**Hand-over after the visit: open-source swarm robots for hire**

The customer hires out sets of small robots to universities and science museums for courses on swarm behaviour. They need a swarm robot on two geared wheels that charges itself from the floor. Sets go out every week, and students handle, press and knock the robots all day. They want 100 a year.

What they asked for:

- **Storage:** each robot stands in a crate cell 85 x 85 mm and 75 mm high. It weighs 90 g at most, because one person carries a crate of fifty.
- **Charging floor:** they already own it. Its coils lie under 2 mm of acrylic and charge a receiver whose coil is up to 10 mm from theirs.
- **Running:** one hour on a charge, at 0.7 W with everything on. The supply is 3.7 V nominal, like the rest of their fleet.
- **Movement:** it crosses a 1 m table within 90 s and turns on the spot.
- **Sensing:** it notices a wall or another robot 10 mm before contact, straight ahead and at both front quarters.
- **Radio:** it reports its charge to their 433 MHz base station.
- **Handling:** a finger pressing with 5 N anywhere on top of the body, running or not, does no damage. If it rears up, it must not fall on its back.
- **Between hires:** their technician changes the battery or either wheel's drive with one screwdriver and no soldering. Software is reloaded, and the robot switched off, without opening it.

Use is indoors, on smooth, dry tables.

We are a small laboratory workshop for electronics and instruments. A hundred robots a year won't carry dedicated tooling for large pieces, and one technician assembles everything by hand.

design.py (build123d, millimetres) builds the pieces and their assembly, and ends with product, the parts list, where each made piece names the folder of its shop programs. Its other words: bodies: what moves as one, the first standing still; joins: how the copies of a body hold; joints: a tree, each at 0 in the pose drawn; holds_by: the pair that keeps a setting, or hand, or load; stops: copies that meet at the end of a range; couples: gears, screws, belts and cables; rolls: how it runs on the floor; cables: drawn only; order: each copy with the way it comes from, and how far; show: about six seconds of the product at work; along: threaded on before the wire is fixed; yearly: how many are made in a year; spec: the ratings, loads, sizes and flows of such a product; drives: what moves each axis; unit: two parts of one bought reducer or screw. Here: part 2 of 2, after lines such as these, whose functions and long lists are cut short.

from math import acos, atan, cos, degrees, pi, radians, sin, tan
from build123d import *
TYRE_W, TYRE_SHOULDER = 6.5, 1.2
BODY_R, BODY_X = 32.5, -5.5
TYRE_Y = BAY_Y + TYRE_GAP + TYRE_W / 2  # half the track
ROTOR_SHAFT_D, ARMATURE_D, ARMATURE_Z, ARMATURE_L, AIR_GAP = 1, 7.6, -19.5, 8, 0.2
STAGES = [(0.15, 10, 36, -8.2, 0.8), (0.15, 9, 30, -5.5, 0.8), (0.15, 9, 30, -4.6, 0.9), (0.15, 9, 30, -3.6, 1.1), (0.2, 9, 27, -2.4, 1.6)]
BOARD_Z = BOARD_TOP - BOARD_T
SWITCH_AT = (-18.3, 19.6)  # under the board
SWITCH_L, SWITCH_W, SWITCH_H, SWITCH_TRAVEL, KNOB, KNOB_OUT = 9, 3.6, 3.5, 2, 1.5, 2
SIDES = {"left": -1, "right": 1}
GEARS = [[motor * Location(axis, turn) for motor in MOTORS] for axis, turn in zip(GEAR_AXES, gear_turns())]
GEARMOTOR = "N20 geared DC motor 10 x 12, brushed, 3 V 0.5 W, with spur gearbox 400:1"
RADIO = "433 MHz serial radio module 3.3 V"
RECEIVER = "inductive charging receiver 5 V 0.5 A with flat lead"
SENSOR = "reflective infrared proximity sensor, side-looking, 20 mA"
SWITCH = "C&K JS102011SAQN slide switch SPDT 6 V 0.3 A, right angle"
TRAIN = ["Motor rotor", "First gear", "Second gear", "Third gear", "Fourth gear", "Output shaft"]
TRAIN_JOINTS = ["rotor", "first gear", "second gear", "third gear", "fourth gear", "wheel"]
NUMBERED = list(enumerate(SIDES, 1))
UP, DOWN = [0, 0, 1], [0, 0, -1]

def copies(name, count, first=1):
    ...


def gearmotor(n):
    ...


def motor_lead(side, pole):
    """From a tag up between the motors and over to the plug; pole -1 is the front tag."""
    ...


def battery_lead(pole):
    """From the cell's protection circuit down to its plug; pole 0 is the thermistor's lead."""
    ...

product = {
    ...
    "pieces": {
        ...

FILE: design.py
        "Third gear": {"bought": GEARMOTOR, "material": "steel", "finish": "steel", "grams": 0.1},
        "Fourth gear": {"bought": GEARMOTOR, "material": "steel", "finish": "steel", "grams": 0.15},
        "Output shaft": {"bought": GEARMOTOR, "material": "steel", "finish": "steel", "grams": 0.8},
        "Motor socket": {"bought": "JST SH socket BM02B-SRSS-TB, 2 ways, 1 A", "material": "PA6", "finish": "#e8e0c8 plastic", "grams": 0.06},
        "Motor plug": {"bought": "JST SH plug SHR-02V-S-B, 2 ways, 1 A", "material": "PA6", "finish": "white plastic", "grams": 0.05},
        "Battery": {"bought": "lithium-polymer battery 502030, 3.7 V 0.24 Ah, 2 C lasting and 4 C peak, with protection circuit and 10 k thermistor", "finish": "aluminium", "grams": 6},
        "Battery socket": {"bought": "JST GH socket BM03B-GHS-TBT, 3 ways, 1 A", "material": "PA6", "finish": "#e8e0c8 plastic", "grams": 0.1},
        "Battery plug": {"bought": "JST GH plug GHR-03V-S, 3 ways, 1 A", "material": "PA6", "finish": "white plastic", "grams": 0.1},
        "Power switch": {"bought": SWITCH, "finish": "steel", "grams": 0.3},
        "Switch slider": {"bought": SWITCH, "finish": "black plastic", "grams": 0.02},
        "Shield": {"bought": "self-adhesive ferrite shielding sheet 43 x 25 x 0.3", "material": "ferrite", "finish": "dark grey plastic", "grams": 1.2},
        "Receiver sheet": {"bought": RECEIVER, "finish": "black plastic", "grams": 2.8},
        "Receiver coil": {"bought": RECEIVER, "material": "copper", "finish": "copper", "grams": 2.2},
        "Receiver socket": {"bought": "Hirose FH12-6S-0.5SH flat-lead socket, 6 ways", "material": "PA6", "finish": "#d8c8a0 plastic", "grams": 0.15},
        "Infrared sensor": {"bought": SENSOR, "finish": "black plastic", "grams": 0.15},
        "Sensor leg": {"bought": SENSOR, "material": "copper", "finish": "tin", "grams": 0.01},
        "Radio socket": {"bought": "elevated socket strip 1 x 4, 2.54 mm pitch, 25.4 mm high", "finish": "black plastic", "grams": 1.1},
        "Radio board": {"bought": RADIO, "material": "FR4", "finish": "#cfdfd0 plastic", "grams": 1},
        "Radio header": {"bought": RADIO, "finish": "black plastic", "grams": 0.08},
        "Radio pin": {"bought": RADIO, "material": "brass", "finish": "tin", "grams": 0.05},
        "Antenna pad": {"bought": RADIO, "material": "copper", "finish": "tin", "grams": 0.02},
        "Radio chip": {"bought": RADIO, "finish": "black plastic", "grams": 0.05},
        "Radio crystal": {"bought": RADIO, "finish": "nickel", "grams": 0.03},
        "Radio capacitor": {"bought": RADIO, "finish": "#b08a5a plastic", "grams": 0.01},
    },
    "bodies": {
        "chassis": ["Main board-1"],
        **{f"{side} wheel": [f"Output shaft-{n}", f"Rim-{n}", f"Tyre-{n}"] for n, side in NUMBERED},
        **{f"{side} {joint}": [f"{piece}-{n}"] for n, side in NUMBERED for piece, joint in zip(TRAIN[:-1], TRAIN_JOINTS)},
        "slider": ["Switch slider-1"],
    },
    "joins": [
        # The inserts are melted in
        *[[insert, "Motor bracket-1", "press"] for insert in copies("Insert", 4)],
        *[[insert, "Cover-1", "press"] for insert in copies("Insert", 4, 5)],
        *[[f"Rim-{n}", f"Output shaft-{n}", "press"] for n, _ in NUMBERED],  # the flat carries the torque
        *[[f"Tyre-{n}", f"Rim-{n}", "press"] for n, _ in NUMBERED],  # stretched on, its bead in the groove
        # Pads, shield and receiver stick by their own adhesive
        *[[pad, "Motor bracket-1", "glue"] for pad in copies("Foam pad", 4)],
        ["Cell pad-1", "Cover-1", "glue"],
        ["Shield-1", "Main board-1", "glue"],
        ["Receiver sheet-1", "Shield-1", "glue"],
        *[[part, "Main board-1", "solder"] for part in (*copies("Sensor leg", 12), *copies("Motor socket", 2), "Battery socket-1", "Receiver socket-1", "Radio socket-1", "Power switch-1")],
        # Plugs and pins are held by spring contacts, the cell's plug by a latch too, and all come out by hand
        *[[f"Motor plug-{n}", f"Motor socket-{n}", "press"] for n, _ in NUMBERED],
        ["Battery plug-1", "Battery socket-1", "press"],
        *[[pin, "Radio socket-1", "press"] for pin in copies("Radio pin", 4)],
        ["Antenna-1", "Antenna pad-1", "solder"],
    ],
    "joints": [
        *[{"name": f"{side} {joint}", "type": "hinge", "on": "chassis", "moves": f"{side} {joint}", "at": list((GEARS[k][n - 1] * Pos(0, 0, at)).position), "axis": [0, -1, 0]}
          for n, side in NUMBERED for k, (joint, at) in enumerate(zip(TRAIN_JOINTS, (ARMATURE_Z + ARMATURE_L / 2, *[s[3] + s[4] for s in STAGES[:-1]], 0)))],
        {"name": "power", "type": "slide", "on": "chassis", "moves": "slider", "at": [*SWITCH_AT, BOARD_Z - SWITCH_H / 2], "axis": [-1, 0, 0], "range": [0, SWITCH_TRAVEL],
         "holds_by": ["Switch slider-1", "Power switch-1"]},  # off at 0; its own detent keeps each end
    ],
    "stops": [{"joint": "power", "at": at, "between": ["Switch slider-1", "Power switch-1"]} for at in (0, SWITCH_TRAVEL)],
    "couples": [{"follows": f"{side} {TRAIN_JOINTS[k]}", "drive": f"{side} {TRAIN_JOINTS[k + 1]}", "ratio": -STAGES[k][2] / STAGES[k][1],
                 "between": [f"{TRAIN[k]}-{n}", f"{TRAIN[k + 1]}-{n}"], "unit": True} for n, side in NUMBERED for k in reversed(range(len(STAGES)))],
    # 60 degrees a second is 15 mm/s on the floor, and 4,000 rpm at the rotor
    "drives": [{"joint": f"{side} wheel", "by": [f"Motor can-{n}", f"Motor rotor-{n}"], "rated": 0.03, "peak": 0.12, "speed": 60} for n, side in NUMBERED],
    "rolls": {"along": [-1, 0, 0], "wheels": [[f"{side} wheel", f"Tyre-{n}"] for n, side in NUMBERED]},
    # Rails
    #   +5V    charging receiver, 0.5 A, by its flat lead to J2. Over a floor coil it runs the robot through D6 (0.19 A), and the charger U6 fills the cell (4.2 V, 0.21 A)
    #   VBAT   cell, 3.7 V, 0.48 A lasting and 0.96 A peak, by three leads to J1 (1 A), and fuse F1 (0.75 A). Q5 parts it from the load while +5V is there,
    #          so U6 feeds the cell alone: it ends at 16 mA or after 6 h, and pauses when the cell's thermistor is outside 0 to 45 C
    #   VSYS   4.6 V from the receiver, or else the cell: 0.19 A in running; without the bridges' current limit, 0.46 A with both motors stalled and 0.72 A for a moment if both reverse unbraked
    #   +3V0   regulator U5, 1 A: the bridges U2 and U3 (1.8 A each); without a limit, a stalled motor takes 0.18 A, a reversing one 0.31 A.
    #          Each bridge limits its motor's current, set so that a held wheel gives 29 mN m
    #   +3V3   regulator U4, 0.1 A: controller, sensors, lamps and radio
    # The power switch SW1 is also the stop: it carries only the 0.5 mA that enable U4 and U5, and so cuts drives and logic. The charger works with the robot off.
    # Left motor: bridge U2, two leads to J3. Right motor: bridge U3, two leads to J4; the leads are soldered to the tags. They have no brakes and no encoders.
    # Infrared sensors: soldered in; Q1 pulses the emitters D3 to D5, and Q2 to Q4 are read on ADC0 to ADC2.
    # Temperature sensor U7, under the board: ADC3. Cell voltage: ADC7.
    # Radio: socket J5, on the controller's serial port; 1 k in each data line spares a module that is plugged in the wrong way round.
    # Programming: pads J6 on the open underside, reached with the cover on.
    "cables": [*[motor_lead(side, pole) for side in SIDES.values() for pole in (-1, 1)], *[battery_lead(pole) for pole in (-1, 0, 1)]],
    "order": [
        {"put": ["Main board-1"]},
        {"put": [*copies("Motor socket", 2), "Battery socket-1", "Receiver socket-1", "Radio socket-1"], "from": UP, "travel": 30},
        *[{"put": [f"Infrared sensor-{n}", *copies("Sensor leg", 4, 4 * n - 3)], "from": UP, "travel": 30} for n in (1, 2, 3)],
        {"put": ["Power switch-1", "Switch slider-1"], "from": DOWN, "travel": 10},
        # Each wheel is pressed on while a blade behind the gearbox's middle plate backs the shaft, and the drive is fitted and changed as one
        *[step for n, side in NUMBERED for step in (
            {"group": f"{side} drive", "steps": [{"put": gearmotor(n)}, *[{"put": [f"{piece}-{n}"], "from": [0, SIDES[side], 0], "travel": 15} for piece in ("Rim", "Tyre")]]},
            {"put": [f"@{side} drive"], "from": UP, "travel": 30})],
        {"group": "bracket", "steps": [{"put": ["Motor bracket-1"]}, {"put": copies("Insert", 4), "from": DOWN, "travel": 8},
                                       {"put": copies("Foam pad", 2), "from": DOWN, "travel": 15}, {"put": copies("Foam pad", 2, 3), "path": [[-3, 0, 0], [0, 0, -15]]}]},
        {"put": ["@bracket"], "from": UP, "travel": 30},
        {"put": copies("Bracket screw with thread lock", 4), "from": DOWN, "travel": 12},
        {"put": copies("Motor plug", 2), "from": UP, "travel": 30},
        {"put": ["Shield-1"], "from": DOWN, "travel": 10},
        # The receiver is stuck on from below, and its flexible lead is then folded up and locked in its socket
        {"put": ["Receiver sheet-1", "Receiver coil-1"], "from": [1, 0, 0], "travel": 50},
        {"put": ["Skid-1"], "from": DOWN, "travel": 10},
        {"put": ["Skid screw-1"], "from": UP, "travel": 35},
        {"put": ["Battery-1"], "from": UP, "travel": 20},
        {"put": ["Battery plug-1"], "from": UP, "travel": 30},
        {"group": "cover", "steps": [{"put": ["Cover-1"]}, {"put": copies("Insert", 2, 5), "from": DOWN, "travel": 12},
                                     {"put": copies("Insert", 2, 7), "from": UP, "travel": 8}, {"put": ["Cell pad-1"], "from": DOWN, "travel": 35}]},
        {"put": ["@cover"], "from": UP, "travel": 36},
        {"put": copies("Cover screw", 2), "from": DOWN, "travel": 12},
        {"group": "radio", "steps": [{"put": ["Radio board-1", "Radio header-1", *copies("Radio pin", 4), *copies("Radio chip", 2), "Radio crystal-1", *copies("Radio capacitor", 3), "Antenna pad-1"]},
                                     {"put": ["Antenna-1"], "from": UP, "travel": 10}]},
        {"put": ["@radio"], "from": UP, "travel": 12},
        {"put": ["Hood-1"], "from": UP, "travel": 40},
        {"put": copies("Hood screw", 2), "from": UP, "travel": 12},
    ],
    "show": [
        {"move": {"power": SWITCH_TRAVEL}, "seconds": 0.3},
        {"light": True, "seconds": 0.2},
        {"move": {"roll": 60}, "seconds": 4, "steady": True},
        {"light": True, "seconds": 0.3},
        {"move": {"roll": 30}, "seconds": 2, "steady": True},
    ],
    "spec": {"grams": 69, "size": [2 * BODY_R, 2 * TYRE_Y + TYRE_W, None], "volts": 3.7, "watts": 0.7, "run_hours": 1, "use": "indoor"},
}
